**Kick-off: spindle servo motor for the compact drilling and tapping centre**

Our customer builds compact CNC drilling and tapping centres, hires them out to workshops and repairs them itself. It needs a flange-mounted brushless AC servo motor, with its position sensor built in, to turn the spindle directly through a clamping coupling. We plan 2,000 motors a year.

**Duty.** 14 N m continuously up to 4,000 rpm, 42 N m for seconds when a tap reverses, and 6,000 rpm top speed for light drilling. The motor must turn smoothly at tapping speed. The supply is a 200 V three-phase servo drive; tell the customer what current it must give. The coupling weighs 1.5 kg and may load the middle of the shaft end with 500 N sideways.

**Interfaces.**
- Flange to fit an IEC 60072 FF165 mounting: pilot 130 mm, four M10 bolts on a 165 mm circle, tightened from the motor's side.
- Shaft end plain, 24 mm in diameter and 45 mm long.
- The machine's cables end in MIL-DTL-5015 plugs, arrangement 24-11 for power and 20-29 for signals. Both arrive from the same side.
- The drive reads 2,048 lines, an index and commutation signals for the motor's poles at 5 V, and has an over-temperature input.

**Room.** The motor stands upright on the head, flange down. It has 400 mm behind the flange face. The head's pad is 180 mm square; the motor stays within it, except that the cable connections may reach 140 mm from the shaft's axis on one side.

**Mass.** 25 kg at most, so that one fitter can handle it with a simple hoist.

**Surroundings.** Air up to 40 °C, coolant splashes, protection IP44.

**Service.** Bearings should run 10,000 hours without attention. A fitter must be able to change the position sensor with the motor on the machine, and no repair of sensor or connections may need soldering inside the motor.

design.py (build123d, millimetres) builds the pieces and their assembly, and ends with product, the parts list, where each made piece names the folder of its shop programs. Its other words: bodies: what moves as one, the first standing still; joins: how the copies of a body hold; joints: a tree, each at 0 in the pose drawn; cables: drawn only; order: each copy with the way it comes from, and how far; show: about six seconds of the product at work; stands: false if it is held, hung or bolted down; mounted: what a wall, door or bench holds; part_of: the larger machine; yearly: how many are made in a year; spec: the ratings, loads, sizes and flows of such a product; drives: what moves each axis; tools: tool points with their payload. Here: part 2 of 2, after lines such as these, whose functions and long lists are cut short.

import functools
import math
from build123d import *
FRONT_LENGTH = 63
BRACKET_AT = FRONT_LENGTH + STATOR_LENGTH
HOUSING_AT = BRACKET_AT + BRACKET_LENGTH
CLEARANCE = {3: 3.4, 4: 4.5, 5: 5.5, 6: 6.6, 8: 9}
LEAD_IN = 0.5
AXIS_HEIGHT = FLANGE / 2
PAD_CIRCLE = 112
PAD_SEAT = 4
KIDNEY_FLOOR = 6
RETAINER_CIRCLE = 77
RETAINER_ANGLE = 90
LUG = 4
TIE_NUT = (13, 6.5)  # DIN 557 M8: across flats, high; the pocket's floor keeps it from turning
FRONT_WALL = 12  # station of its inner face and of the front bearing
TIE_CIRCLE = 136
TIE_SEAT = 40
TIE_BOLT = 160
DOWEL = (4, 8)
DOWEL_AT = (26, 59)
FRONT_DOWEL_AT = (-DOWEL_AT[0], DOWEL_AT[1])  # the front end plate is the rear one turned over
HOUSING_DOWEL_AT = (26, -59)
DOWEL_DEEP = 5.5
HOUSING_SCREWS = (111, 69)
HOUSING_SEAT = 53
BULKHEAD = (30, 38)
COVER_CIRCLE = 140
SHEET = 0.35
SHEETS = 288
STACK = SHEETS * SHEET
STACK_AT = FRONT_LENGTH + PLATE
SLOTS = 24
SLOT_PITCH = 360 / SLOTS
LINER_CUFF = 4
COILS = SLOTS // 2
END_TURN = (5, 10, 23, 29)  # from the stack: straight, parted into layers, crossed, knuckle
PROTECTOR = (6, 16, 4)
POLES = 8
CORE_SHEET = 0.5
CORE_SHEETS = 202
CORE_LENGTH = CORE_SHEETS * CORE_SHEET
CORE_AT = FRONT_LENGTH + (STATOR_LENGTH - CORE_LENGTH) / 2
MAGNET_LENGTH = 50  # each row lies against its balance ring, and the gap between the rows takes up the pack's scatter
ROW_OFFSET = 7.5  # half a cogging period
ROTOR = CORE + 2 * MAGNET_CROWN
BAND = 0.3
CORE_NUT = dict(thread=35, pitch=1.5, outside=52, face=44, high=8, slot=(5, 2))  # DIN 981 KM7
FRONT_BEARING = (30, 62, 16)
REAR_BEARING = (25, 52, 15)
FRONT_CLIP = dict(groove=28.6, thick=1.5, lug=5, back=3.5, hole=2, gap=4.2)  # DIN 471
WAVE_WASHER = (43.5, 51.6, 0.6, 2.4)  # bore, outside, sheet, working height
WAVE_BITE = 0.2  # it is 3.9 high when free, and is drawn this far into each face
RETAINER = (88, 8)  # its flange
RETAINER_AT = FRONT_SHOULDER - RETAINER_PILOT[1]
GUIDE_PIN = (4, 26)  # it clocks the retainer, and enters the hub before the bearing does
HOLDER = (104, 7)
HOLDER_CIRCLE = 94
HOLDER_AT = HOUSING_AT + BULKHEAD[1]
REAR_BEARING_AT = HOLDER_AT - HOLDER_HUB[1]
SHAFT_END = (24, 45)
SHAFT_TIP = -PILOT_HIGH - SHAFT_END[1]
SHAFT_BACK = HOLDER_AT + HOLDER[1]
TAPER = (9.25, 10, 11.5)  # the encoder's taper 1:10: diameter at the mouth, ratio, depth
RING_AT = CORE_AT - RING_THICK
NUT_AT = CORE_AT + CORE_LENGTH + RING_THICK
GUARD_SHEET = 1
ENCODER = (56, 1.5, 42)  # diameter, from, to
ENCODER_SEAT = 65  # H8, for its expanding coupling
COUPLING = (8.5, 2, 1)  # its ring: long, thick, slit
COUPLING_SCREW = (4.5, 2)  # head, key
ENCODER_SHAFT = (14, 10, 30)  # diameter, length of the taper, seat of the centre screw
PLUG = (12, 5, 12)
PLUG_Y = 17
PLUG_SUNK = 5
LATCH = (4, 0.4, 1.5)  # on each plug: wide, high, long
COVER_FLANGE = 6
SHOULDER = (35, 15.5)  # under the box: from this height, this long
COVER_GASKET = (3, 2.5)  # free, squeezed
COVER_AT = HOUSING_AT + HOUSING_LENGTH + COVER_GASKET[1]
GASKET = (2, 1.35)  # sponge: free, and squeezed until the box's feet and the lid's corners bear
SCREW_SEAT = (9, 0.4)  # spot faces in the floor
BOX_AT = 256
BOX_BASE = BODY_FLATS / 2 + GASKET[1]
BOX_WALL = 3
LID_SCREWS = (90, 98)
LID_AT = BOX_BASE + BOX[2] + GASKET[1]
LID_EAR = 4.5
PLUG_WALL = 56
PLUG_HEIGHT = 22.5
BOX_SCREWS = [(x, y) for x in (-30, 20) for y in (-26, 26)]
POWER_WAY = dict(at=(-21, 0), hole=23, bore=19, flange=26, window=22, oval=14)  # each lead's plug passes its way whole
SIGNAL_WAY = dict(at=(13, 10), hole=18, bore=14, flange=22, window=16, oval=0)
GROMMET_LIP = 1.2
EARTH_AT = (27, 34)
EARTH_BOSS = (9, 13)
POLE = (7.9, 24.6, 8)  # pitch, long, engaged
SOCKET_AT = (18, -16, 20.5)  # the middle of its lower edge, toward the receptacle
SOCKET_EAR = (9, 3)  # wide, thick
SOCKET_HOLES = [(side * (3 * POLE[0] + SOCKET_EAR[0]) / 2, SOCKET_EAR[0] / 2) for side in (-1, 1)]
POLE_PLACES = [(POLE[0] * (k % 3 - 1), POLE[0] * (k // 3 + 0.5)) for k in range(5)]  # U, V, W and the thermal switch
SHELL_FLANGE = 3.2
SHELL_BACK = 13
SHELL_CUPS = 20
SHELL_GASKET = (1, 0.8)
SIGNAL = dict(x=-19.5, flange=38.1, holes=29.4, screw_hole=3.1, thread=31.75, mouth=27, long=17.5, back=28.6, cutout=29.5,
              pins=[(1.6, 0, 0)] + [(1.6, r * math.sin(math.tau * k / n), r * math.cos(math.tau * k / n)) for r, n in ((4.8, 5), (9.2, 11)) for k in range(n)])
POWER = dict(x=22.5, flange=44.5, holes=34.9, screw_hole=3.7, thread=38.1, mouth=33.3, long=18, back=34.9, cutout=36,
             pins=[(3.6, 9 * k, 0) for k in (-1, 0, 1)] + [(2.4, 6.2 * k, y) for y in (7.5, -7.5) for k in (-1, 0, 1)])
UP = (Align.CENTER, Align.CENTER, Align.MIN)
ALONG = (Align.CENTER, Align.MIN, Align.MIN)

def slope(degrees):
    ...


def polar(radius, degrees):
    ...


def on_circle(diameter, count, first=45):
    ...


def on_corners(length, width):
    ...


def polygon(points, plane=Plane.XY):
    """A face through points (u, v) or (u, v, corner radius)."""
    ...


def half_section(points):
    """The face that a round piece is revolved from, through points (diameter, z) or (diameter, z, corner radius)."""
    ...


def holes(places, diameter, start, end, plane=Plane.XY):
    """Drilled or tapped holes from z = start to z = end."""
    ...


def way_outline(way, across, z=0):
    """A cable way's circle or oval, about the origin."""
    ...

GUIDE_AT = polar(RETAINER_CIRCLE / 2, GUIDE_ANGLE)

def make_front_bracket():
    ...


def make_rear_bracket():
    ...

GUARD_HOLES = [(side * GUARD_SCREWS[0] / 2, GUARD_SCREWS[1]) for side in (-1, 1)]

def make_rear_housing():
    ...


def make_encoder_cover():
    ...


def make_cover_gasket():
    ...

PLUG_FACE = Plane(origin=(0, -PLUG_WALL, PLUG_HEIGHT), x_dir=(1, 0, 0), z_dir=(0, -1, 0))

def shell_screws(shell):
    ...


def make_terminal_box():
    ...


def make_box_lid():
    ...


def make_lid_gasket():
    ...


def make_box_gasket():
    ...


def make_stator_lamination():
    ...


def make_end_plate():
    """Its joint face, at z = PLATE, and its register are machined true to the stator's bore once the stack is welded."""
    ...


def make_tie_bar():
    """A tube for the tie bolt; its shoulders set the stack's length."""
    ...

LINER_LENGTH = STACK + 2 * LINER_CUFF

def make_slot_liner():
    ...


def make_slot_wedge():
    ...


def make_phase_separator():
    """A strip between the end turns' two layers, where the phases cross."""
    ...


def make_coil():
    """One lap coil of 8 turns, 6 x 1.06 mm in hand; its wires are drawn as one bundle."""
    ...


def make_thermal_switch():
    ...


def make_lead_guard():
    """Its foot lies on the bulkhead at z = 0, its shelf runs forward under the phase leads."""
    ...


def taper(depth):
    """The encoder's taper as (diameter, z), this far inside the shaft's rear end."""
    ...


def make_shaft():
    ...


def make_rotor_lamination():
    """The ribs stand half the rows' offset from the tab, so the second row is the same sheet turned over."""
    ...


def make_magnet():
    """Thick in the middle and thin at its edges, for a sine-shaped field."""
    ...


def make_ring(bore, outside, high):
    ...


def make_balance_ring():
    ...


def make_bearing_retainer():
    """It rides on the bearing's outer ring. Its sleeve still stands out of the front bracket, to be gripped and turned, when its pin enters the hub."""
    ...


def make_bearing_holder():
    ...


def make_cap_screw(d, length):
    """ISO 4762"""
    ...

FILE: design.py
def make_pan_screw(d, length):
    """ISO 7045"""
    head, high = {3: (5.6, 2.4), 4: (8, 3.1)}[d]
    tip = 0.12 * d
    with BuildPart() as screw:
        revolve(half_section([(0, -length), (d - 2 * tip, -length), (d, tip - length), (d, 0), (head, 0), (head, high, 0.55 * high), (0, high)]), Axis.Z)
        with BuildSketch(Plane.XY.offset(high)):
            Rectangle(d, 0.22 * d)
            Rectangle(0.22 * d, d)
        extrude(amount=-0.55 * high, mode=Mode.SUBTRACT)
    return screw.part


def make_spring_washer(bore, outside, thick):
    """DIN 7980, pressed flat"""
    with BuildPart() as washer:
        add(make_ring(bore, outside, thick))
        with Locations(Location((outside / 2, 0, thick / 2), (30, 0, 0))):
            Box(outside / 2, 0.12 * thick + 0.1, 4 * thick, mode=Mode.SUBTRACT)
    return washer.part


def make_tie_nut():
    flats, high = TIE_NUT
    with BuildPart() as nut:
        Box(flats, flats, high, align=UP)
        revolve(half_section([(8, 0), (2 * flats, 0), (2 * flats, high - flats / 2 * slope(30)), (flats - 0.2, high), (8, high)]), Axis.Z, mode=Mode.INTERSECT)
    return nut.part


def make_core_nut(thread, outside, face, high, slot, **_):
    with BuildPart() as nut:
        revolve(half_section([(thread, 0), (face, 0), (outside, (outside - face) / 2 * slope(30)), (outside, high), (thread, high)]), Axis.Z)
        with PolarLocations(outside / 2, 4):
            Box(2 * slot[1], slot[0], high, align=UP, mode=Mode.SUBTRACT)
    return nut.part


def make_dowel(d, length):
    """ISO 2338"""
    with BuildPart() as pin:
        Cylinder(d / 2, length, align=UP)
        chamfer(pin.edges().filter_by(GeomType.CIRCLE), 0.4)
    return pin.part


def ball_track(bore, outside, wide, play=0):
    with BuildPart() as track:
        with Locations((0, 0, wide / 2)):
            Torus((bore + outside) / 4, 0.14 * (outside - bore) - play)
    return track.part


def make_inner_ring(bore, outside, wide):
    with BuildPart() as ring:
        add(make_ring(bore, bore + 0.32 * (outside - bore), wide))
        chamfer(ring.edges().filter_by(GeomType.CIRCLE).group_by(SortBy.RADIUS)[0], 0.3)
        add(ball_track(bore, outside, wide), mode=Mode.SUBTRACT)
    return ring.part


def make_outer_ring(bore, outside, wide):
    """With its balls and two non-contact seals."""
    lip, land = bore + 0.32 * (outside - bore) + 0.6, outside - 0.3 * (outside - bore)
    with BuildPart() as ring:
        revolve(half_section([(lip, 0.4), (land, 0.4), (land, 0), (outside - 0.6, 0), (outside, 0.3), (outside, wide - 0.3), (outside - 0.6, wide), (land, wide), (land, wide - 0.4), (lip, wide - 0.4)]), Axis.Z)
        add(ball_track(bore, outside, wide, 0.05))
    return ring.part


def make_circlip(groove, thick, lug, back, hole, gap):
    inner, wide = groove / 2, 2 * hole
    across = (gap + wide) / 2
    with BuildPart() as ring:
        with BuildSketch() as flat:
            with Locations((0, 0.2 * back)):
                Circle(inner + 0.8 * back)
            with Locations((-across, -0.6 * inner), (across, -0.6 * inner)):
                Rectangle(wide, inner + lug, align=(Align.CENTER, Align.MAX))
            Circle(inner + lug, mode=Mode.INTERSECT)
            Circle(inner, mode=Mode.SUBTRACT)
            Rectangle(gap, inner + 2 * lug, align=(Align.CENTER, Align.MAX), mode=Mode.SUBTRACT)
            fillet(flat.vertices(), 0.15 * back)
            down = math.sqrt((inner + lug - hole) ** 2 - across**2)
            with Locations((-across, -down), (across, -down)):
                Circle(hole / 2, mode=Mode.SUBTRACT)
        extrude(amount=thick)
    return ring.part


def make_wave_washer():
    bore, outside, sheet, high = WAVE_WASHER
    wave = (high - sheet) / 2 + WAVE_BITE
    rims = [Edge.make_spline([(*polar(d / 2, a), wave + wave * math.cos(math.radians(3 * a))) for a in range(0, 360, 10)], periodic=True) for d in (bore, outside)]
    with BuildPart() as washer:
        extrude(Face.make_surface_from_curves(*rims), amount=sheet, dir=(0, 0, 1))
    return washer.part


def make_grommet(way):
    with BuildPart() as grommet:
        for z in (-GROMMET_LIP, BOX_WALL):
            extrude(way_outline(way, way["flange"], z), amount=GROMMET_LIP)
        extrude(way_outline(way, way["hole"]), amount=BOX_WALL)
        extrude(way_outline(way, way["bore"], -GROMMET_LIP), amount=BOX_WALL + 2 * GROMMET_LIP, mode=Mode.SUBTRACT)
        ends = grommet.edges().group_by(Axis.Z)
        fillet(ends[0] + ends[-1], GROMMET_LIP / 2)
    return grommet.part


def make_board_plug(play=0):
    """The keyed, latching plug of the encoder's cable; with play, its socket."""
    with BuildPart() as plug:
        Box(PLUG[0] + play, PLUG[1] + play, PLUG[2], align=UP)
        with Locations((-PLUG[0] / 4, PLUG[1] / 2, 0)):
            Box(2 + play, 1 + play, PLUG[2], align=UP)
        with Locations((0, -PLUG[1] / 2, 1 - play / 2)):
            Box(LATCH[0] + play, 2 * LATCH[1] + play, LATCH[2] + play, align=UP)
    return plug.part


def make_encoder_stator():
    """The screw in its coupling's slit spreads the ring in the seat, at any angle. Its cap is left open over the centre screw."""
    (across, start, end), (long, thick, slit), (head, key), seat = ENCODER, COUPLING, COUPLING_SCREW, ENCODER_SEAT
    bore, top, place = ENCODER_SHAFT[0] + 0.6, start + long, (0, -(across + seat) / 4)
    with BuildPart() as stator:
        revolve(half_section([(bore, start), (seat - 2 * LEAD_IN, start), (seat, start + LEAD_IN), (seat, top), (seat - 2 * thick, top), (seat - 2 * thick, start + thick),
                              (across, start + thick), (across, end, 2), (bore, end)]), Axis.Z)
        with Locations((0, -seat / 2, start)):
            Box(slit, 2 * thick, long, align=UP, mode=Mode.SUBTRACT)
        with Locations((*place, start + thick)):
            Cylinder(head / 2 - 0.1, long - thick, align=UP)
        with BuildSketch(Plane.XY.offset(top)):
            with Locations(place):
                RegularPolygon(key / 2, 6, major_radius=False)
        extrude(amount=-key, mode=Mode.SUBTRACT)
        with Locations((0, PLUG_Y, end - PLUG_SUNK)):
            add(make_board_plug(0.1), mode=Mode.SUBTRACT)
    return stator.part


def make_encoder_rotor():
    across, long, seat = ENCODER_SHAFT
    with BuildPart() as rotor:
        revolve(half_section([(CLEARANCE[5], -long), (taper(long)[0], -long), (TAPER[0], 0), (TAPER[0], ENCODER[1]), (across, ENCODER[1]), (across, seat), (CLEARANCE[5], seat)]), Axis.Z)
    return rotor.part


def plug_nose(play=0):
    """What enters the socket: one corner is the key, and a latch stands on top."""
    pitch, long, engaged = POLE
    x, low, high, key = 1.5 * pitch - 1.2 + play, 1.2 - play, 2 * pitch - 1.2 + play, pitch / 2
    with BuildPart() as nose:
        extrude(polygon([(-x, low), (x, low), (x, high - key), (x - key, high), (-x, high)], Plane.XZ.offset(-long)), amount=engaged, dir=(0, -1, 0))
        with Locations((0, long - engaged / 2, high)):
            Box(LATCH[0] + 2 * play, LATCH[2] + 2 * play, 2 * LATCH[1])
    return nose.part


def make_lead_socket():
    """Its contacts lie inside."""
    pitch, long, _ = POLE
    with BuildPart() as socket:
        Box(3 * pitch, long, 2 * pitch, align=ALONG)
        Box(3 * pitch + 2 * SOCKET_EAR[0], *SOCKET_EAR, align=ALONG)
        add(holes(SOCKET_HOLES, CLEARANCE[4], 0, SOCKET_EAR[1]), mode=Mode.SUBTRACT)
        add(plug_nose(0.05), mode=Mode.SUBTRACT)
    return socket.part


def make_lead_plug():
    """In its socket's coordinates; its contacts lie inside."""
    pitch, long, engaged = POLE
    with BuildPart() as plug:
        with Locations((0, long, 0)):
            Box(3 * pitch, long - engaged, 2 * pitch, align=ALONG)
        fillet(plug.edges().filter_by(Axis.Y), 1)
        add(plug_nose())
    return plug.part


TERMINAL = dict(hole=4.3, ring=9.5, thick=1, neck=8.3, barrel=5.6, crimp=6.2, sleeve=6.7, sleeve_long=13.5)


def make_ring_terminal(hole, ring, thick, neck, barrel, crimp, **_):
    with BuildPart() as terminal:
        with BuildSketch():
            Circle(ring / 2)
            with Locations((neck / 2 - 0.1, 0)):
                Rectangle(neck - 0.2, 0.85 * barrel)
            Circle(hole / 2, mode=Mode.SUBTRACT)
        extrude(amount=thick)
        with BuildSketch(Plane.YZ.offset(neck - 0.8)):
            with Locations((0, barrel / 2)):
                Circle(barrel / 2)
                Circle(barrel / 2 - thick, mode=Mode.SUBTRACT)
        extrude(amount=crimp)
    return terminal.part


def make_terminal_sleeve(neck, barrel, sleeve, sleeve_long, **_):
    with BuildPart() as tube:
        with BuildSketch(Plane.YZ.offset(neck)):
            with Locations((0, barrel / 2)):
                Circle(sleeve / 2)
                Circle(barrel / 2 + 0.03, mode=Mode.SUBTRACT)
        extrude(amount=sleeve_long)
    return tube.part


def shell_plate(shell):
    with BuildSketch() as plate:
        RectangleRounded(shell["flange"], shell["flange"], 4)
        with Locations(*on_corners(shell["holes"], shell["holes"])):
            Circle(shell["screw_hole"] / 2, mode=Mode.SUBTRACT)
    return plate.sketch


def shell_bead(shell):
    """It holds the insert in the shell."""
    return make_ring(shell["back"] - 5, shell["back"], SHELL_FLANGE)


def make_receptacle_shell(shell):
    """The flange bears on z = 0; the coupling thread is drawn plain."""
    thread, mouth, back, top = shell["thread"], shell["mouth"], shell["back"], SHELL_FLANGE + shell["long"]
    root = thread - 2
    with BuildPart() as part:
        extrude(shell_plate(shell), amount=SHELL_FLANGE)
        revolve(half_section([(0, -SHELL_BACK), (back, -SHELL_BACK), (back, SHELL_FLANGE), (root, SHELL_FLANGE), (root, SHELL_FLANGE + 2), (thread, SHELL_FLANGE + 3),
                              (thread, top - 4), (root, top - 3), (root, top - 0.4), (root - 0.8, top), (0, top)]), Axis.Z)
        revolve(half_section([(0, -SHELL_BACK), (back - 3, -SHELL_BACK), (back - 3, 2 * SHELL_FLANGE), (mouth, 2 * SHELL_FLANGE), (mouth, top), (0, top)]), Axis.Z, mode=Mode.SUBTRACT)
        add(shell_bead(shell))
        with Locations((0, mouth / 2, 2 * SHELL_FLANGE)):  # polarising key
            Box(2, 2, top - 2 * SHELL_FLANGE - 2, align=UP)
    return part.part


def make_receptacle_insert(shell):
    with BuildPart() as insert:
        with BuildSketch(Plane.XY.offset(-SHELL_BACK)):
            Circle((shell["back"] - 3) / 2)
            for d, x, y in shell["pins"]:
                with Locations((x, y)):
                    Circle(d / 2, mode=Mode.SUBTRACT)
        extrude(amount=SHELL_BACK + 2 * SHELL_FLANGE)
        add(shell_bead(shell), mode=Mode.SUBTRACT)
    return insert.part


def make_contact(d, shell):
    tip = SHELL_FLANGE + shell["long"] - 0.5
    with BuildPart() as contact:
        revolve(half_section([(0, -SHELL_CUPS), (d + 1, -SHELL_CUPS), (d + 1, -SHELL_BACK), (d, -SHELL_BACK), (d, tip, 0.45 * d), (0, tip)]), Axis.Z)
    return contact.part


def make_shell_gasket(shell):
    with BuildPart() as gasket:
        extrude(shell_plate(shell), amount=SHELL_GASKET[0])
        Hole(shell["cutout"] / 2)
    return gasket.part


# ---------------------------------------------------------------- places

def at(station, turn=0, place=(0, 0)):
    """On the shaft's axis with z toward the rear, turned about it, then moved across."""
    return Location((station, 0, AXIS_HEIGHT)) * Location(Plane.YZ) * Rot(0, 0, turn) * Pos(*place)


def on_box(height, place=(0, 0)):
    return Location((BOX_AT + place[0], place[1], AXIS_HEIGHT + BOX_BASE + height))


def on_plug_wall(out, place):
    return on_box(0) * Location(PLUG_FACE) * Pos(*place, out)


def squeezed(gasket):
    """A gasket is drawn at its free thickness, into the faces that squeeze it."""
    return (gasket[1] - gasket[0]) / 2


FORWARD = Rot(0, 180, 0)  # z toward the shaft's end
OVER = Rot(180, 0, 0)
M5_WASHER = (5.1, 8.8, 1.6)
M4_WASHER = (4.1, 7, 1.2)
SEALING_WASHER = (5.7, 9, 1)
KNUCKLE_AT = STACK_AT + STACK + END_TURN[3]
LEAD_COILS = {60: 44.5, 90: 48, 120: 51.5}  # where W, V and U start: angle and radius
PROTECTOR_AT = (50, 60)  # radius, angle
PLUG_AT = SHAFT_BACK + ENCODER[2] - PLUG_SUNK
LID_HEIGHT = LID_AT - BOX_BASE
SHELL_OUT = SHELL_GASKET[1]

if __name__ == "__main__":
    stator_sheet, rotor_sheet, liner, wedge, coil, magnet = make_stator_lamination(), make_rotor_lamination(), make_slot_liner(), make_slot_wedge(), make_coil(), make_magnet()
    plate, bar, separator, ring, dowel = make_end_plate(), make_tie_bar(), make_phase_separator(), make_balance_ring(), make_dowel(*DOWEL)
    nut, m5_washer, sealing_washer = make_tie_nut(), make_spring_washer(*M5_WASHER), make_ring(*SEALING_WASHER)
    cap, pan = functools.cache(make_cap_screw), functools.cache(make_pan_screw)
    contact = functools.cache(lambda d: make_contact(d, POWER if d > 2 else SIGNAL))
    slots = [SLOT_PITCH * (k + 0.5) for k in range(SLOTS)]
    ties, dowel_out = on_circle(TIE_CIRCLE, 4), DOWEL[1] - DOWEL_DEEP
    retainer_screws, cover_screws = on_circle(RETAINER_CIRCLE, 3, RETAINER_ANGLE), on_circle(COVER_CIRCLE, 4)
    socket = on_box(SOCKET_AT[2], SOCKET_AT[:2])
    earth = on_box(EARTH_BOSS[1], EARTH_AT) * Rot(0, 0, -90)

    assembly = Compound(children=[
        at(0) * make_front_bracket(),  # Front bracket-1
        at(BRACKET_AT) * make_rear_bracket(),  # Rear bracket-1
        at(HOUSING_AT) * make_rear_housing(),  # Rear housing-1
        at(COVER_AT) * make_encoder_cover(),  # Encoder cover-1
        at(COVER_AT - COVER_GASKET[0]) * make_cover_gasket(),  # Cover gasket-1
        *[at(STACK_AT + k * SHEET) * stator_sheet for k in range(SHEETS)],  # Stator lamination
        *[place * plate for place in (at(STACK_AT) * FORWARD, at(STACK_AT + STACK))],  # End plate
        *[at(STACK_AT, 0, p) * bar for p in ties],  # Tie bar
        *[at(STACK_AT - LINER_CUFF, a) * liner for a in slots],  # Slot liner
        *[at(STACK_AT - LINER_CUFF, a) * wedge for a in slots],  # Slot wedge
        *[at(STACK_AT, 360 * k / COILS) * coil for k in range(COILS)],  # Coil
        *[at(x) * separator for x in (STACK_AT - END_TURN[2], STACK_AT + STACK + END_TURN[1])],  # Phase separator
        at(KNUCKLE_AT, PROTECTOR_AT[1], (PROTECTOR_AT[0], 0)) * make_thermal_switch(),  # Thermal switch-1
        *[at(x, 0, p) * dowel for x, p in ((FRONT_LENGTH - DOWEL_DEEP, FRONT_DOWEL_AT), (BRACKET_AT - dowel_out, DOWEL_AT), (HOUSING_AT - DOWEL_DEEP, HOUSING_DOWEL_AT))],  # Dowel
        *[at(FRONT_LENGTH - LUG, 45 + 90 * k, (TIE_CIRCLE / 2, 0)) * FORWARD * nut for k in range(4)],  # Tie nut
        *[at(BRACKET_AT + TIE_SEAT, 0, p) * cap(8, TIE_BOLT) for p in ties],  # Rear tie bolt
        *[at(PAD_SEAT, 0, p) * FORWARD * cap(6, 8) for p in on_circle(PAD_CIRCLE, 4)],  # Blanking screw
        *[at(HOUSING_AT + HOUSING_SEAT, 0, p) * cap(6, 65) for p in on_corners(*HOUSING_SCREWS)],  # Housing screw
        *[at(COVER_AT + SHOULDER[1], 0, p) * cap(4, 25) for p in cover_screws[:2]],  # Upper cover screw
        *[at(COVER_AT + COVER_FLANGE, 0, p) * cap(4, 16) for p in cover_screws[2:]],  # Lower cover screw
        at(HOUSING_AT + BULKHEAD[0]) * make_lead_guard(),  # Lead guard-1
        *[at(HOUSING_AT + BULKHEAD[0] - GUARD_SHEET, 0, p) * FORWARD * pan(4, 8) for p in GUARD_HOLES],  # Guard screw

        at(0) * make_shaft(),  # Shaft-1
        *[at(CORE_AT + k * CORE_SHEET) * rotor_sheet if 2 * k < CORE_SHEETS else at(CORE_AT + (k + 1) * CORE_SHEET) * OVER * rotor_sheet for k in range(CORE_SHEETS)],  # Rotor lamination
        *[at(CORE_AT + row * (CORE_LENGTH - MAGNET_LENGTH), 360 * (k + 0.5) / POLES + ROW_OFFSET * (0.5 - row)) * magnet for row in (0, 1) for k in range(POLES)],  # Magnet
        *[at(x) * ring for x in (RING_AT, CORE_AT + CORE_LENGTH)],  # Balance ring
        at(NUT_AT, 45) * make_core_nut(**CORE_NUT),  # Core nut-1
        at(STACK_AT - LINER_CUFF) * make_ring(ROTOR, ROTOR + 2 * BAND, LINER_LENGTH),  # Retaining band-1
        at(FRONT_WALL) * make_inner_ring(*FRONT_BEARING),  # Front bearing inner ring-1
        at(FRONT_WALL) * make_outer_ring(*FRONT_BEARING),  # Front bearing outer ring-1
        at(FRONT_WALL - FRONT_CLIP["thick"]) * make_circlip(**FRONT_CLIP),  # Bearing circlip-1
        at(RETAINER_AT) * make_bearing_retainer(),  # Bearing retainer-1
        at(RETAINER_AT + RETAINER[1] - GUIDE_PIN[1], 0, GUIDE_AT) * make_dowel(*GUIDE_PIN),  # Guide pin-1
        *[at(KIDNEY_FLOOR - SEALING_WASHER[2], 0, p) * sealing_washer for p in retainer_screws],  # Retainer washer
        *[at(KIDNEY_FLOOR - SEALING_WASHER[2], 0, p) * FORWARD * cap(5, 30) for p in retainer_screws],  # Retainer screw
        at(REAR_BEARING_AT) * make_inner_ring(*REAR_BEARING),  # Rear bearing inner ring-1
        at(REAR_BEARING_AT) * make_outer_ring(*REAR_BEARING),  # Rear bearing outer ring-1
        at(REAR_BEARING_AT + REAR_BEARING[2] - WAVE_BITE) * make_wave_washer(),  # Wave washer-1
        at(HOLDER_AT) * make_bearing_holder(),  # Bearing holder-1
        *[at(HOLDER_AT + HOLDER[1], 0, p) * m5_washer for p in on_circle(HOLDER_CIRCLE, 4)],  # Holder washer
        *[at(HOLDER_AT + HOLDER[1] + M5_WASHER[2], 0, p) * cap(5, 16) for p in on_circle(HOLDER_CIRCLE, 4)],  # Holder screw

        at(SHAFT_BACK) * make_encoder_stator(),  # Encoder stator-1
        at(SHAFT_BACK) * make_encoder_rotor(),  # Encoder rotor-1
        at(SHAFT_BACK + ENCODER_SHAFT[2]) * cap(5, 50),  # Encoder centre screw-1
        at(PLUG_AT, 0, (0, PLUG_Y)) * make_board_plug(),  # Board plug-1

        on_box(0) * make_terminal_box(),  # Terminal box-1
        on_box(squeezed(GASKET) - GASKET[1]) * make_box_gasket(),  # Box gasket-1
        *[on_box(BOX_WALL - SCREW_SEAT[1], p) * pan(4, 12) for p in BOX_SCREWS],  # Box screw
        on_box(0, POWER_WAY["at"]) * make_grommet(POWER_WAY),  # Power grommet-1
        on_box(0, SIGNAL_WAY["at"]) * make_grommet(SIGNAL_WAY),  # Signal grommet-1
        socket * make_lead_socket(),  # Lead socket-1
        socket * make_lead_plug(),  # Lead plug-1
        *[socket * Pos(*p, SOCKET_EAR[1]) * pan(4, 10) for p in SOCKET_HOLES],  # Socket screw
        earth * make_ring_terminal(**TERMINAL),  # Earth terminal-1
        earth * make_terminal_sleeve(**TERMINAL),  # Earth terminal sleeve-1
        earth * Pos(0, 0, TERMINAL["thick"]) * make_spring_washer(*M4_WASHER),  # Earth washer-1
        earth * Pos(0, 0, TERMINAL["thick"] + M4_WASHER[2]) * pan(4, 10),  # Earth screw-1
        on_plug_wall(squeezed(SHELL_GASKET), (POWER["x"], 0)) * make_shell_gasket(POWER),  # Power receptacle gasket-1
        on_plug_wall(SHELL_OUT, (POWER["x"], 0)) * make_receptacle_shell(POWER),  # Power receptacle shell-1
        on_plug_wall(SHELL_OUT, (POWER["x"], 0)) * make_receptacle_insert(POWER),  # Power receptacle insert-1
        *[on_plug_wall(SHELL_OUT, (POWER["x"] + x, y)) * contact(d) for d, x, y in POWER["pins"][:3]],  # Phase contact
        *[on_plug_wall(SHELL_OUT, (POWER["x"] + x, y)) * contact(d) for d, x, y in POWER["pins"][3:]],  # Auxiliary contact
        on_plug_wall(squeezed(SHELL_GASKET), (SIGNAL["x"], 0)) * make_shell_gasket(SIGNAL),  # Signal receptacle gasket-1
        on_plug_wall(SHELL_OUT, (SIGNAL["x"], 0)) * make_receptacle_shell(SIGNAL),  # Signal receptacle shell-1
        on_plug_wall(SHELL_OUT, (SIGNAL["x"], 0)) * make_receptacle_insert(SIGNAL),  # Signal receptacle insert-1
        *[on_plug_wall(SHELL_OUT, (SIGNAL["x"] + x, y)) * contact(d) for d, x, y in SIGNAL["pins"]],  # Signal contact
        *[on_plug_wall(SHELL_OUT + SHELL_FLANGE, p) * pan(3, 10) for p in shell_screws(POWER) + shell_screws(SIGNAL)],  # Receptacle screw
        on_box(LID_HEIGHT - GASKET[0]) * make_lid_gasket(),  # Lid gasket-1
        on_box(LID_HEIGHT) * make_box_lid(),  # Box lid-1
        *[on_box(LID_HEIGHT + LID_EAR, p) * cap(4, 16) for p in on_corners(*LID_SCREWS)],  # Lid screw
    ])


# ---------------------------------------------------------------- wiring

def point(station, across, up, heading):
    return ["frame", [round(station, 2), round(across, 2), round(AXIS_HEIGHT + up, 2)], list(heading)]


def cable(d, colour, *through):
    return {"d": d, "finish": f"{colour} plastic", "through": list(through)}


AFT, FORE, RISE, FALL, NEAR, FAR = (1, 0, 0), (-1, 0, 0), (0, 0, 1), (0, 0, -1), (0, -1, 0), (0, 1, 0)
WINDOW_AT = BOX_AT + POWER_WAY["at"][0]
CUPS = -(PLUG_WALL + SHELL_OUT - SHELL_CUPS)
PIN_LEVEL = BOX_BASE + PLUG_HEIGHT
LEAD_LEVEL = 47.5  # over the guard
LEAD_BEND = 14
LEAD_PITCH = 4.3
LINKS_AT = KNUCKLE_AT + 3.5


def in_box(x, y, z, heading):
    return point(BOX_AT + x, y, BOX_BASE + z, heading)


def pole(number, y):
    """On a pole of the leads' socket or plug, this far from the socket's back."""
    x, z = POLE_PLACES[number]
    return in_box(SOCKET_AT[0] + x, SOCKET_AT[1] + y, SOCKET_AT[2] + z, NEAR)


def to_plug(x, y, height, number):
    """Up through the grommet, and in a slack loop along the box's far wall into the plug."""
    end, turn = pole(number, 2 * POLE[1] - POLE[2]), SOCKET_AT[1] + 2 * POLE[1] - POLE[2]
    bend = min(height - 2 * BOX_WALL, turn - y - 2)
    return [in_box(x, y, height - bend, RISE), in_box(x, y + bend, height, FAR), in_box(x, turn, height, FAR), in_box(x + LEAD_BEND, turn + LEAD_BEND, height, AFT),
            in_box(end[1][0] - BOX_AT - LEAD_BEND, turn + LEAD_BEND, height, AFT), end]


def cup(pin):
    _, x, y = POWER["pins"][pin]
    return point(BOX_AT + POWER["x"] + x, CUPS, PIN_LEVEL + y, NEAR)


def round_the_end(radius, angle):
    return point(LINKS_AT, *polar(radius, angle), (0, *polar(1, angle + 90)))


def link(radius, start, end):
    """The coil's own wires in a sleeve, from one knuckle round to another."""
    ends = [point(KNUCKLE_AT, *polar(radius, a), (way, *polar(2, a + 90))) for a, way in ((start + 4, 1), (end - 4, -1))]
    steps = max(round((end - start - 40) / 25), 1)
    between = [start + 20 + (end - start - 40) * k / steps for k in range(steps + 1)] if end - start > 40 else []
    return cable(3.4, "white", ends[0], *[round_the_end(radius, a) for a in between], ends[1])


def phase_lead(angle, pin, colour):
    y, start = LEAD_PITCH * (pin - 1), polar(LEAD_COILS[angle], angle)
    return cable(4, colour, point(KNUCKLE_AT, *start, (1, 0.5 * (1 - pin), (LEAD_LEVEL - start[1]) / LEAD_BEND)), point(WINDOW_AT - LEAD_BEND, y, LEAD_LEVEL, AFT),
                 point(WINDOW_AT, y, LEAD_LEVEL + LEAD_BEND, RISE), *to_plug(POWER_WAY["at"][0], y, SOCKET_AT[2] + POLE_PLACES[pin][1] - y, pin))


def switch_wire(side, pin):
    x, y = WINDOW_AT - 4.5, side
    return cable(1.5, "yellow", point(KNUCKLE_AT + PROTECTOR[2], *polar(PROTECTOR_AT[0] + 1, PROTECTOR_AT[1] - 2 * side), AFT), point(x - 9, y, LEAD_LEVEL + 4.5, AFT),
                 point(x, y, LEAD_LEVEL + LEAD_BEND, RISE), *to_plug(x - BOX_AT, y, SOCKET_AT[2] + POLE_PLACES[pin][1] + 1 - y, pin))


def encoder_cable():
    (x, y), loop, lane, low = SIGNAL_WAY["at"], 16, 46, 17
    out, slant = PLUG_AT + PLUG[2] + 3, 210
    run = [(x + u, y + v) for u, v in (polar(far, slant) for far in (loop, loop + 6))]
    return cable(4.8, "grey", point(PLUG_AT + PLUG[2], 0, PLUG_Y, AFT), point(out, 0, PLUG_Y, AFT), point(out + loop, y / 2, (PLUG_Y + lane) / 2, (0, y, lane - PLUG_Y)),
                 point(out, y, lane, FORE), point(BOX_AT + x + loop, y, lane, FORE), point(BOX_AT + x, y, lane + loop, RISE), in_box(x, y, low - loop, RISE),
                 *[in_box(*p, low, (*polar(1, slant), 0)) for p in run], in_box(SIGNAL["x"], CUPS, PLUG_HEIGHT, NEAR))


EARTH_WIRE = point(BOX_AT + EARTH_AT[0], EARTH_AT[1] - TERMINAL["neck"] - TERMINAL["crimp"] + 0.8, BOX_BASE + EARTH_BOSS[1] + TERMINAL["barrel"] / 2, NEAR)


# ---------------------------------------------------------------- product

def copies(name, count, first=1):
    return [f"{name}-{k}" for k in range(first, first + count)]


def made(name, material, finish, **more):
    return {name: {"folder": name.lower().replace(" ", "_"), "material": material, "finish": finish, **more}}


def unit(bought, material, finish, grams, **more):
    return {"bought": bought, "material": material, "finish": finish, "grams": grams, **more}


def put(names, way=None, travel=0, **more):
    step = {"put": [names] if isinstance(names, str) else names, **more}
    return {**step, "from": list(way), "travel": travel} if way else step


BLACK = "#161616 paint"
OLIVE = "#3b3d22 paint"
POWER_UNIT = "box receptacle MS3102A24-11P, 9 pins, 500 V, 46 A"
SIGNAL_UNIT = "box receptacle MS3102A20-29P, 17 pins, 500 V, 13 A"
GREASE = "polyurea motor grease for 150 C"
FRONT_UNIT = f"ball bearing 6206-2RZ C3, 30 x 62 x 16, {GREASE}"
REAR_UNIT = f"ball bearing 6205-2RZ C3, 25 x 52 x 15, {GREASE}"
LEAD_POLES = "5 poles and key, 7.9 mm pitch, silver-plated contacts for 4 mm2, 600 V, 45 A, 150 C"
ENCODER_UNIT = "built-in servo encoder like Heidenhain ERN 1326: 2048 lines TTL, index, 8-pole commutation, 5 V, 120 C, 15000 rpm, taper shaft 9.25, expanding coupling 65 (1800 Hz)"
LUG_UNIT = "crimp ring terminal M4, yellow, 4-6 mm2"
stator_sheets, rotor_sheets = copies("Stator lamination", SHEETS), copies("Rotor lamination", CORE_SHEETS)
liners, wedges, coils, magnets = copies("Slot liner", SLOTS), copies("Slot wedge", SLOTS), copies("Coil", COILS), copies("Magnet", 2 * POLES)
power_parts = ["Power receptacle shell-1", "Power receptacle insert-1", *copies("Phase contact", 3), *copies("Auxiliary contact", 6)]
signal_parts = ["Signal receptacle shell-1", "Signal receptacle insert-1", *copies("Signal contact", len(SIGNAL["pins"]))]

product = {
    "name": "Brushless AC servo motor, 135 mm frame, FF165 flange",
    "yearly": 2000,
    "part_of": "CNC drilling and tapping centre",
    "stands": False,
    "mounted": ["Front bracket-1"],
    "pieces": {
        **made("Front bracket", "aluminium A356", BLACK),  # aged to T6 like the next two; its flange face and pilot are left bare
        **made("Rear bracket", "aluminium A356", BLACK),
        **made("Rear housing", "aluminium A356", BLACK),
        **made("Encoder cover", "aluminium A380", BLACK),
        **made("Terminal box", "aluminium A380", BLACK),
        **made("Box lid", "aluminium A380", BLACK),
        **made("Cover gasket", "rubber NBR", "black rubber"),
        **made("Box gasket", "foam", "black rubber"),  # both are closed-cell nitrile sponge
        **made("Lid gasket", "foam", "black rubber"),
        **made("Stator lamination", "electrical steel M270-35A", BLACK),
        **made("End plate", "mild steel S235", BLACK),
        **made("Tie bar", "mild steel S235", BLACK),
        **made("Slot liner", "PET", "white plastic", flexible=True),  # liner, wedge and separator are flexible laminate (IEC 60626), polyester fleece-film-fleece of class F, 155 C
        **made("Slot wedge", "PET", "#d9c9a0 plastic", flexible=True),
        **made("Phase separator", "PET", "#d9c9a0 plastic", flexible=True),
        **made("Lead guard", "galvanised steel DX51D", "zinc steel"),
        **made("Shaft", "steel C45", "bright steel"),
        **made("Rotor lamination", "electrical steel M400-50A", "steel"),
        **made("Balance ring", "stainless steel 303", "stainless steel"),
        **made("Bearing retainer", "mild steel S235", "blackened steel"),
        **made("Bearing holder", "cast iron", "cast iron"),
        "Coil": unit("enamelled copper winding wire 1.06 mm, grade 2, class H, 6 in hand, 8 turns", "copper", "copper", 135),
        "Thermal switch": unit("bimetal winding protector, opens at 150 C, 250 V, 2.5 A", "PBT", "white plastic", 2),
        "Magnet": unit("sintered NdFeB arc magnet N38UH, 5 x 25 x 50, nickel plated", "NdFeB", "nickel", 39),
        "Retaining band": unit("glass-fibre banding tape, epoxy prepreg, 3 layers of 0.1", "glass fibre", "#c9b878 plastic", 15),
        "Front bearing inner ring": unit(FRONT_UNIT, "bearing steel 100Cr6", "bright steel", 60),
        "Front bearing outer ring": unit(FRONT_UNIT, "bearing steel 100Cr6", "bright steel", 140),
        "Rear bearing inner ring": unit(REAR_UNIT, "bearing steel 100Cr6", "bright steel", 40),
        "Rear bearing outer ring": unit(REAR_UNIT, "bearing steel 100Cr6", "bright steel", 90),
        "Encoder stator": unit(ENCODER_UNIT, "aluminium", "aluminium", 200),

        "Encoder rotor": unit(ENCODER_UNIT, "stainless steel", "stainless steel", 40),
        "Core nut": unit("slotted shaft lock nut DIN 981 KM7, M35 x 1.5", "steel", "bright steel", 53, threads=[
            {"male": False, "d": CORE_NUT["thread"], "pitch": CORE_NUT["pitch"], "from": [0, 0, 0], "to": [0, 0, CORE_NUT["high"]]}]),
        "Bearing circlip": unit("shaft circlip DIN 471 30 x 1.5, groove 28.6 x 1.6", "spring steel", "blackened spring steel", 3.2),
        "Wave washer": unit("wave spring washer for bearing 6205, 51.6 x 43.5 x 0.6, free height 3.9, 100 N at 2.4", "spring steel", "bright steel", 2.9, flexible=True),
        "Board plug": unit("keyed latching plug of the encoder's output cable, 2 x 8, 1.27 mm pitch, with strain relief, 125 C", "PA6", "white plastic", 1),
        "Lead plug": unit(f"keyed latching high-temperature crimp plug, {LEAD_POLES}", "PPS-GF40", "black plastic", 14),
        "Lead socket": unit(f"keyed high-temperature crimp socket with mounting wings, {LEAD_POLES}", "PPS-GF40", "black plastic", 16),
        "Power grommet": unit("oval rubber grommet for a 37 x 23 hole, 33 x 19 inside, 3 mm panel", "rubber", "black rubber", 2),
        "Signal grommet": unit("rubber grommet for an 18 mm hole, 18 x 14, 3 mm panel", "rubber", "black rubber", 1),
        "Earth terminal": unit(LUG_UNIT, "copper, tinned", "tin", 1.5),
        "Earth terminal sleeve": unit(LUG_UNIT, "pvc", "yellow plastic", 0.2),
        "Power receptacle shell": unit(POWER_UNIT, "aluminium", OLIVE, 34),
        "Power receptacle insert": unit(POWER_UNIT, "rubber", "black rubber", 18),
        "Phase contact": unit(POWER_UNIT, "brass", "silver", 4),
        "Auxiliary contact": unit(POWER_UNIT, "brass", "silver", 1.8),
        "Signal receptacle shell": unit(SIGNAL_UNIT, "aluminium", OLIVE, 26),
        "Signal receptacle insert": unit(SIGNAL_UNIT, "rubber", "black rubber", 12),
        "Signal contact": unit(SIGNAL_UNIT, "brass", "silver", 0.8),
        "Power receptacle gasket": unit("receptacle flange gasket MS52000, shell 24, 1 thick", "rubber NBR", "black rubber", 1.2),
        "Signal receptacle gasket": unit("receptacle flange gasket MS52000, shell 20, 1 thick", "rubber NBR", "black rubber", 0.9),
        "Tie nut": unit("square nut DIN 557 M8, class 8", "steel", "blackened steel", 6, threads=[{"male": False, "d": 8, "pitch": 1.25, "from": [0, 0, 0], "to": [0, 0, TIE_NUT[1]]}]),
        "Dowel": {"bought": "ISO2338 4x8"},
        "Guide pin": {"bought": "ISO2338 4x26"},
        "Retainer washer": unit("bonded seal M5, 5.7 x 9 x 1, nitrile", "steel", "blackened steel", 0.3),
        "Holder washer": unit("spring lock washer M5, DIN 7980, square section, 5.1 x 8.8 x 1.6", "spring steel", "blackened steel", 0.4),
        "Earth washer": unit("spring lock washer M4, DIN 7980, square section, 4.1 x 7 x 1.2", "spring steel", "zinc steel", 0.2),
        **{name: {"bought": size, "finish": "blackened steel"} for name, size in {
            "Rear tie bolt": "ISO4762 M8x160", "Blanking screw": "ISO4762 M6x8", "Housing screw": "ISO4762 M6x65",
            "Upper cover screw": "ISO4762 M4x25", "Lower cover screw": "ISO4762 M4x16", "Retainer screw": "ISO4762 M5x30", "Holder screw": "ISO4762 M5x16",
            "Encoder centre screw": "ISO4762 M5x50", "Lid screw": "ISO4762 M4x16", "Receptacle screw": "ISO7045 M3x10"}.items()},
        "Guard screw": {"bought": "ISO7045 M4x8"},
        "Box screw": {"bought": "ISO7045 M4x12"},
        "Earth screw": {"bought": "ISO7045 M4x10"},
        "Socket screw": {"bought": "ISO7045 M4x10"},
    },
    "bodies": {
        "frame": ["Front bracket-1"],
        "rotor": ["Shaft-1", *rotor_sheets, *magnets, *copies("Balance ring", 2), "Retaining band-1", "Front bearing inner ring-1", "Bearing circlip-1", "Rear bearing inner ring-1",
                  "Core nut-1", "Encoder rotor-1", "Encoder centre screw-1"],
    },
    "joins": [
        *[[sheet, "Tie bar-1", "weld"] for sheet in stator_sheets],  # a laser seam in each corner slit ties every sheet to all four bars; one bar is listed
        *[[plate, bar, "weld"] for plate in copies("End plate", 2) for bar in copies("Tie bar", 4)],  # at the spigots' ends, with the stack pressed on a mandrel in its bore
        *[[liner, stator_sheets[0], "glue"] for liner in liners],  # baked varnish bonds the liners to every sheet; one is listed
        *[[liner, coils[(k + 2 - 3 * (k % 2)) // 2 % COILS], "glue"] for k, liner in enumerate(liners)],
        *[[wedge, liner, "glue"] for wedge, liner in zip(wedges, liners)],
        *[[separator, "Coil-1", "glue"] for separator in copies("Phase separator", 2)],
        ["Thermal switch-1", "Coil-3", "glue"],
        ["Dowel-1", "Front bracket-1", "press"], ["Dowel-2", "Rear bracket-1", "press"], ["Dowel-3", "Rear bracket-1", "press"],  # m6 in H7, and shut in by the next piece
        ["Guide pin-1", "Bearing retainer-1", "press"],
        *[[piece, "Shaft-1", "glue"] for piece in rotor_sheets + copies("Balance ring", 2)],  # the nut clamps the pack with 8 kN; compound for 175 C fills the play of bores and tabs
        *[[magnet, rotor_sheets[k // POLES * (CORE_SHEETS - 1)], "glue"] for k, magnet in enumerate(magnets)],  # epoxy along the whole row, north and south in turn; one sheet is listed
        *[["Retaining band-1", ring, "glue"] for ring in copies("Balance ring", 2)],  # it cures onto the magnets too
        ["Front bearing inner ring-1", "Shaft-1", "press"], ["Rear bearing inner ring-1", "Shaft-1", "press"],
        ["Bearing circlip-1", "Shaft-1", "snap"],
        ["Encoder stator-1", "Bearing holder-1", "clamp"],
        ["Board plug-1", "Encoder stator-1", "snap"], ["Lead plug-1", "Lead socket-1", "snap"],
        ["Lid gasket-1", "Box lid-1", "glue"], ["Cover gasket-1", "Encoder cover-1", "glue"],  # self-adhesive
        ["Power grommet-1", "Terminal box-1", "snap"], ["Signal grommet-1", "Terminal box-1", "snap"],
    ],
    "joints": [{"name": "shaft", "type": "hinge", "on": "frame", "moves": "rotor", "at": [0, 0, AXIS_HEIGHT], "axis": [1, 0, 0]}],
    # 32 turns a phase at 1.8 mWb a pole (warm) give 29 V per 1000 rpm and 0.48 N m/A: 14 N m at 29 A, 42 N m at 87 A, 174 V at 6000 rpm.
    # The rated torque is continuous to 4000 rpm; above that the iron's loss limits it to half of the time.
    # There it loses 140 W in the copper, 105 W in the iron and 25 W in bearings and magnets. On a machine's head in air of 40 C (0.31 K/W, and 17 K in the slots)
    # the winding reaches 140 C, against the switch's 150 and class F's 155, and the encoder 100 C, against its 120.
    "drives": [{"joint": "shaft", "by": ["Coil-1", "Magnet-1"], "rated": 14, "peak": 42, "speed": 36000, "brake": False}],
    "tools": [{"on": "Shaft-1", "at": [SHAFT_TIP + SHAFT_END[1] / 2, 0, AXIS_HEIGHT], "payload_kg": 1.5}],  # the spindle's coupling
    # Rails, both from the servo drive in the machine's cabinet, which has the breaker and the current limit, and on a stop brakes the motor and opens its contactor:
    #   200 V three-phase, 29 A, 87 A for seconds (31 and 94 with hot magnets): power receptacle D, E, F (46 A contacts) - tails - lead socket and plug (45 A, 150 C) - leads U, V, W, 4 mm2, 180 C - four coils in series each - star point
    #   5 V, 0.2 A: signal receptacle - shielded cable, 7 pairs - board plug - encoder; A, B, Z and U, V, W return on RS-422 pairs to the drive's encoder input
    # Thermal switch: lead plug and socket - power receptacle A, B - the drive's 24 V overheat input. No brake, no fan.
    # Earth, 4 mm2: power receptacle I - ring terminal on the box's bare boss, under a screw of its own - the box's four bare feet - bare seats of the rear housing - the frame's bare joint faces.
    #   The lid's bare corners bear on the box's bare rim; the shells' plating conducts, and their screws run in bare threads.
    # Each receptacle is soldered to its harness on the bench. The board plug and the tails' crimp contacts pass the cut-outs, and the contacts snap into the socket.
    #   Both plugs pass their grommets and windows, so nothing is soldered in the motor.
    # The signal cable's cores fan out to 15 contacts; it is drawn to the middle one
    "cables": [
        phase_lead(120, 0, "red"), phase_lead(90, 1, "white"), phase_lead(60, 2, "black"),
        *[link(radius, start + 90 * k, start + 90 * (k + 1)) for start, radius in LEAD_COILS.items() for k in range(3)],
        link(LEAD_COILS[60], 330, 360), link(LEAD_COILS[90], 0, 30),  # star point
        switch_wire(-1, 3), switch_wire(1, 4),
        *[cable(d, colour, pole(pin, 0), cup(pin)) for pin, (d, colour) in enumerate([(4, "red"), (4, "white"), (4, "black"), (1.5, "yellow"), (1.5, "yellow")])],
        cable(4, "green", EARTH_WIRE, point(EARTH_WIRE[1][0], SOCKET_AT[1], EARTH_WIRE[1][2] - AXIS_HEIGHT, NEAR), cup(8)),
        encoder_cable(),
    ],
    # The frame's metal joints take anaerobic sealant, and every screw or nut without a lock washer takes threadlocker; the labyrinth is filled with grease; none is drawn
    # Once rotor and stator have met, the motor stands flange down in a nest. A collet on the shaft's end holds the rotor central against the magnets' pull until the bearing holder is screwed down.
    "order": [
        put("End plate-1"),
        put(copies("Tie bar", 4), AFT, 5),
        *[put(sheet, AFT, STACK + 3 - k * SHEET) for k, sheet in enumerate(stator_sheets)],
        put("End plate-2", AFT, 5),  # then welded, and both plates are faced and bored
        put(liners, AFT, LINER_LENGTH + 1),
        put(wedges, AFT, LINER_LENGTH + 1),
        *[put(coil, in_place="wound") for coil in coils],  # wound on formers and drawn in through the slots' mouths together with the wedges
        *[put(separator, in_place="threaded") for separator in copies("Phase separator", 2)],
        put("Thermal switch-1", AFT, 10),  # then laced, varnished and baked; the lacing is not drawn
        {"group": "rotor", "steps": [
            put("Shaft-1"),
            put("Balance ring-1", AFT, 210),
            *[put(sheet, AFT, SHAFT_BACK + 1 - CORE_AT - k * CORE_SHEET) for k, sheet in enumerate(rotor_sheets)],
            put("Balance ring-2", AFT, 105),
            put("Core nut-1", AFT, 100),
            *[put(magnet, (0, *polar(1, 360 * (k + 0.5) / POLES + ROW_OFFSET * (0.5 - k // POLES))), 15) for k, magnet in enumerate(magnets)],
            put("Retaining band-1", in_place="wound"),
            {"group": "retainer", "steps": [put("Bearing retainer-1"), put("Guide pin-1", FORE, 15)]},
            put("@retainer", FORE, 115),
            put(["Front bearing inner ring-1", "Front bearing outer ring-1"], FORE, 80),
            put("Bearing circlip-1", FORE, 65),
            put(["Rear bearing inner ring-1", "Rear bearing outer ring-1"], AFT, 30),
            {"group": "front bracket", "steps": [put("Front bracket-1"), put("Dowel-1", AFT, 10), put(copies("Blanking screw", 4), FORE, 20)]},
            put("@front bracket", FORE, 115),
            put(copies("Retainer washer", 3), FORE, 15),
            put(copies("Retainer screw", 3), FORE, 45)]},
        put("@rotor", FORE, 230),  # on rigid guides
        {"group": "rear bracket", "steps": [put("Rear bracket-1"), put("Dowel-2", FORE, 10), put("Dowel-3", AFT, 10)]},
        put("@rear bracket", AFT, 100),
        *[put(nut, (0, *polar(1, 45 + 90 * k)), 40) for k, nut in enumerate(copies("Tie nut", 4))],
        put(copies("Rear tie bolt", 4), AFT, TIE_BOLT + 15),
        {"group": "rear housing", "steps": [put("Rear housing-1"), put("Lead guard-1", FORE, 40), put(copies("Guard screw", 2), FORE, 40)]},
        put("@rear housing", AFT, 60),
        put(copies("Housing screw", 4), AFT, 80),
        {"group": "holder", "steps": [put("Bearing holder-1"), put("Wave washer-1", FORE, 25)]},  # the seat centres the washer, and its grease keeps it there
        put("@holder", AFT, 45),
        put(copies("Holder washer", 4), AFT, 25),
        put(copies("Holder screw", 4), AFT, 40),
        put(["Encoder stator-1", "Encoder rotor-1"], AFT, 35),  # its taper at any angle
        put("Encoder centre screw-1", AFT, 65),  # then direct current holds the rotor on a pole, the encoder's body is turned to zero, and its coupling is spread
        put("Box gasket-1", RISE, 10),
        {"group": "terminal box", "steps": [put("Terminal box-1"), put(["Power grommet-1", "Signal grommet-1"], RISE, 55)]},
        put("@terminal box", RISE, 10),
        put(copies("Box screw", 4), RISE, 60),
        put(["Power receptacle gasket-1", "Signal receptacle gasket-1"], NEAR, 10),
        put(signal_parts, NEAR, 25),
        put("Board plug-1", AFT, 10),
        put(power_parts, NEAR, 25),
        put(copies("Receptacle screw", 8), NEAR, 35),
        put(["Earth terminal-1", "Earth terminal sleeve-1"], RISE, 45),
        put("Earth washer-1", RISE, 45),
        put("Earth screw-1", RISE, 50),
        put("Lead socket-1", RISE, 35),
        put(copies("Socket screw", 2), RISE, 40),
        put("Lead plug-1", path=[[0, POLE[2] + 2, 0], [0, 0, 35]]),
        {"group": "cover", "steps": [put("Encoder cover-1"), put("Cover gasket-1", FORE, 10)]},
        put("@cover", AFT, 35),
        put(copies("Upper cover screw", 2) + copies("Lower cover screw", 2), AFT, 80),
        {"group": "lid", "steps": [put("Box lid-1"), put("Lid gasket-1", FALL, 10)]},
        put("@lid", RISE, 10),
        put(copies("Lid screw", 4), RISE, 20),
    ],
    "show": [{"move": {"shaft": 90}, "seconds": 1}, {"move": {"shaft": 1530}, "seconds": 2.5, "steady": True}, {"move": {"shaft": 0}, "seconds": 2.5, "steady": True}],
    "spec": {
        "grams": 21000,
        "volts": 200,
        "ip": 44,
        "mates": [["Front bracket-1", "PCD 165"]],
        "loads": [{"joint": "shaft", "newton_metres": 42}, {"on": "Shaft-1", "newtons": 500, "way": [0, 0, -1], "at": [SHAFT_TIP + SHAFT_END[1] / 2, 0, AXIS_HEIGHT]}],
    },
}
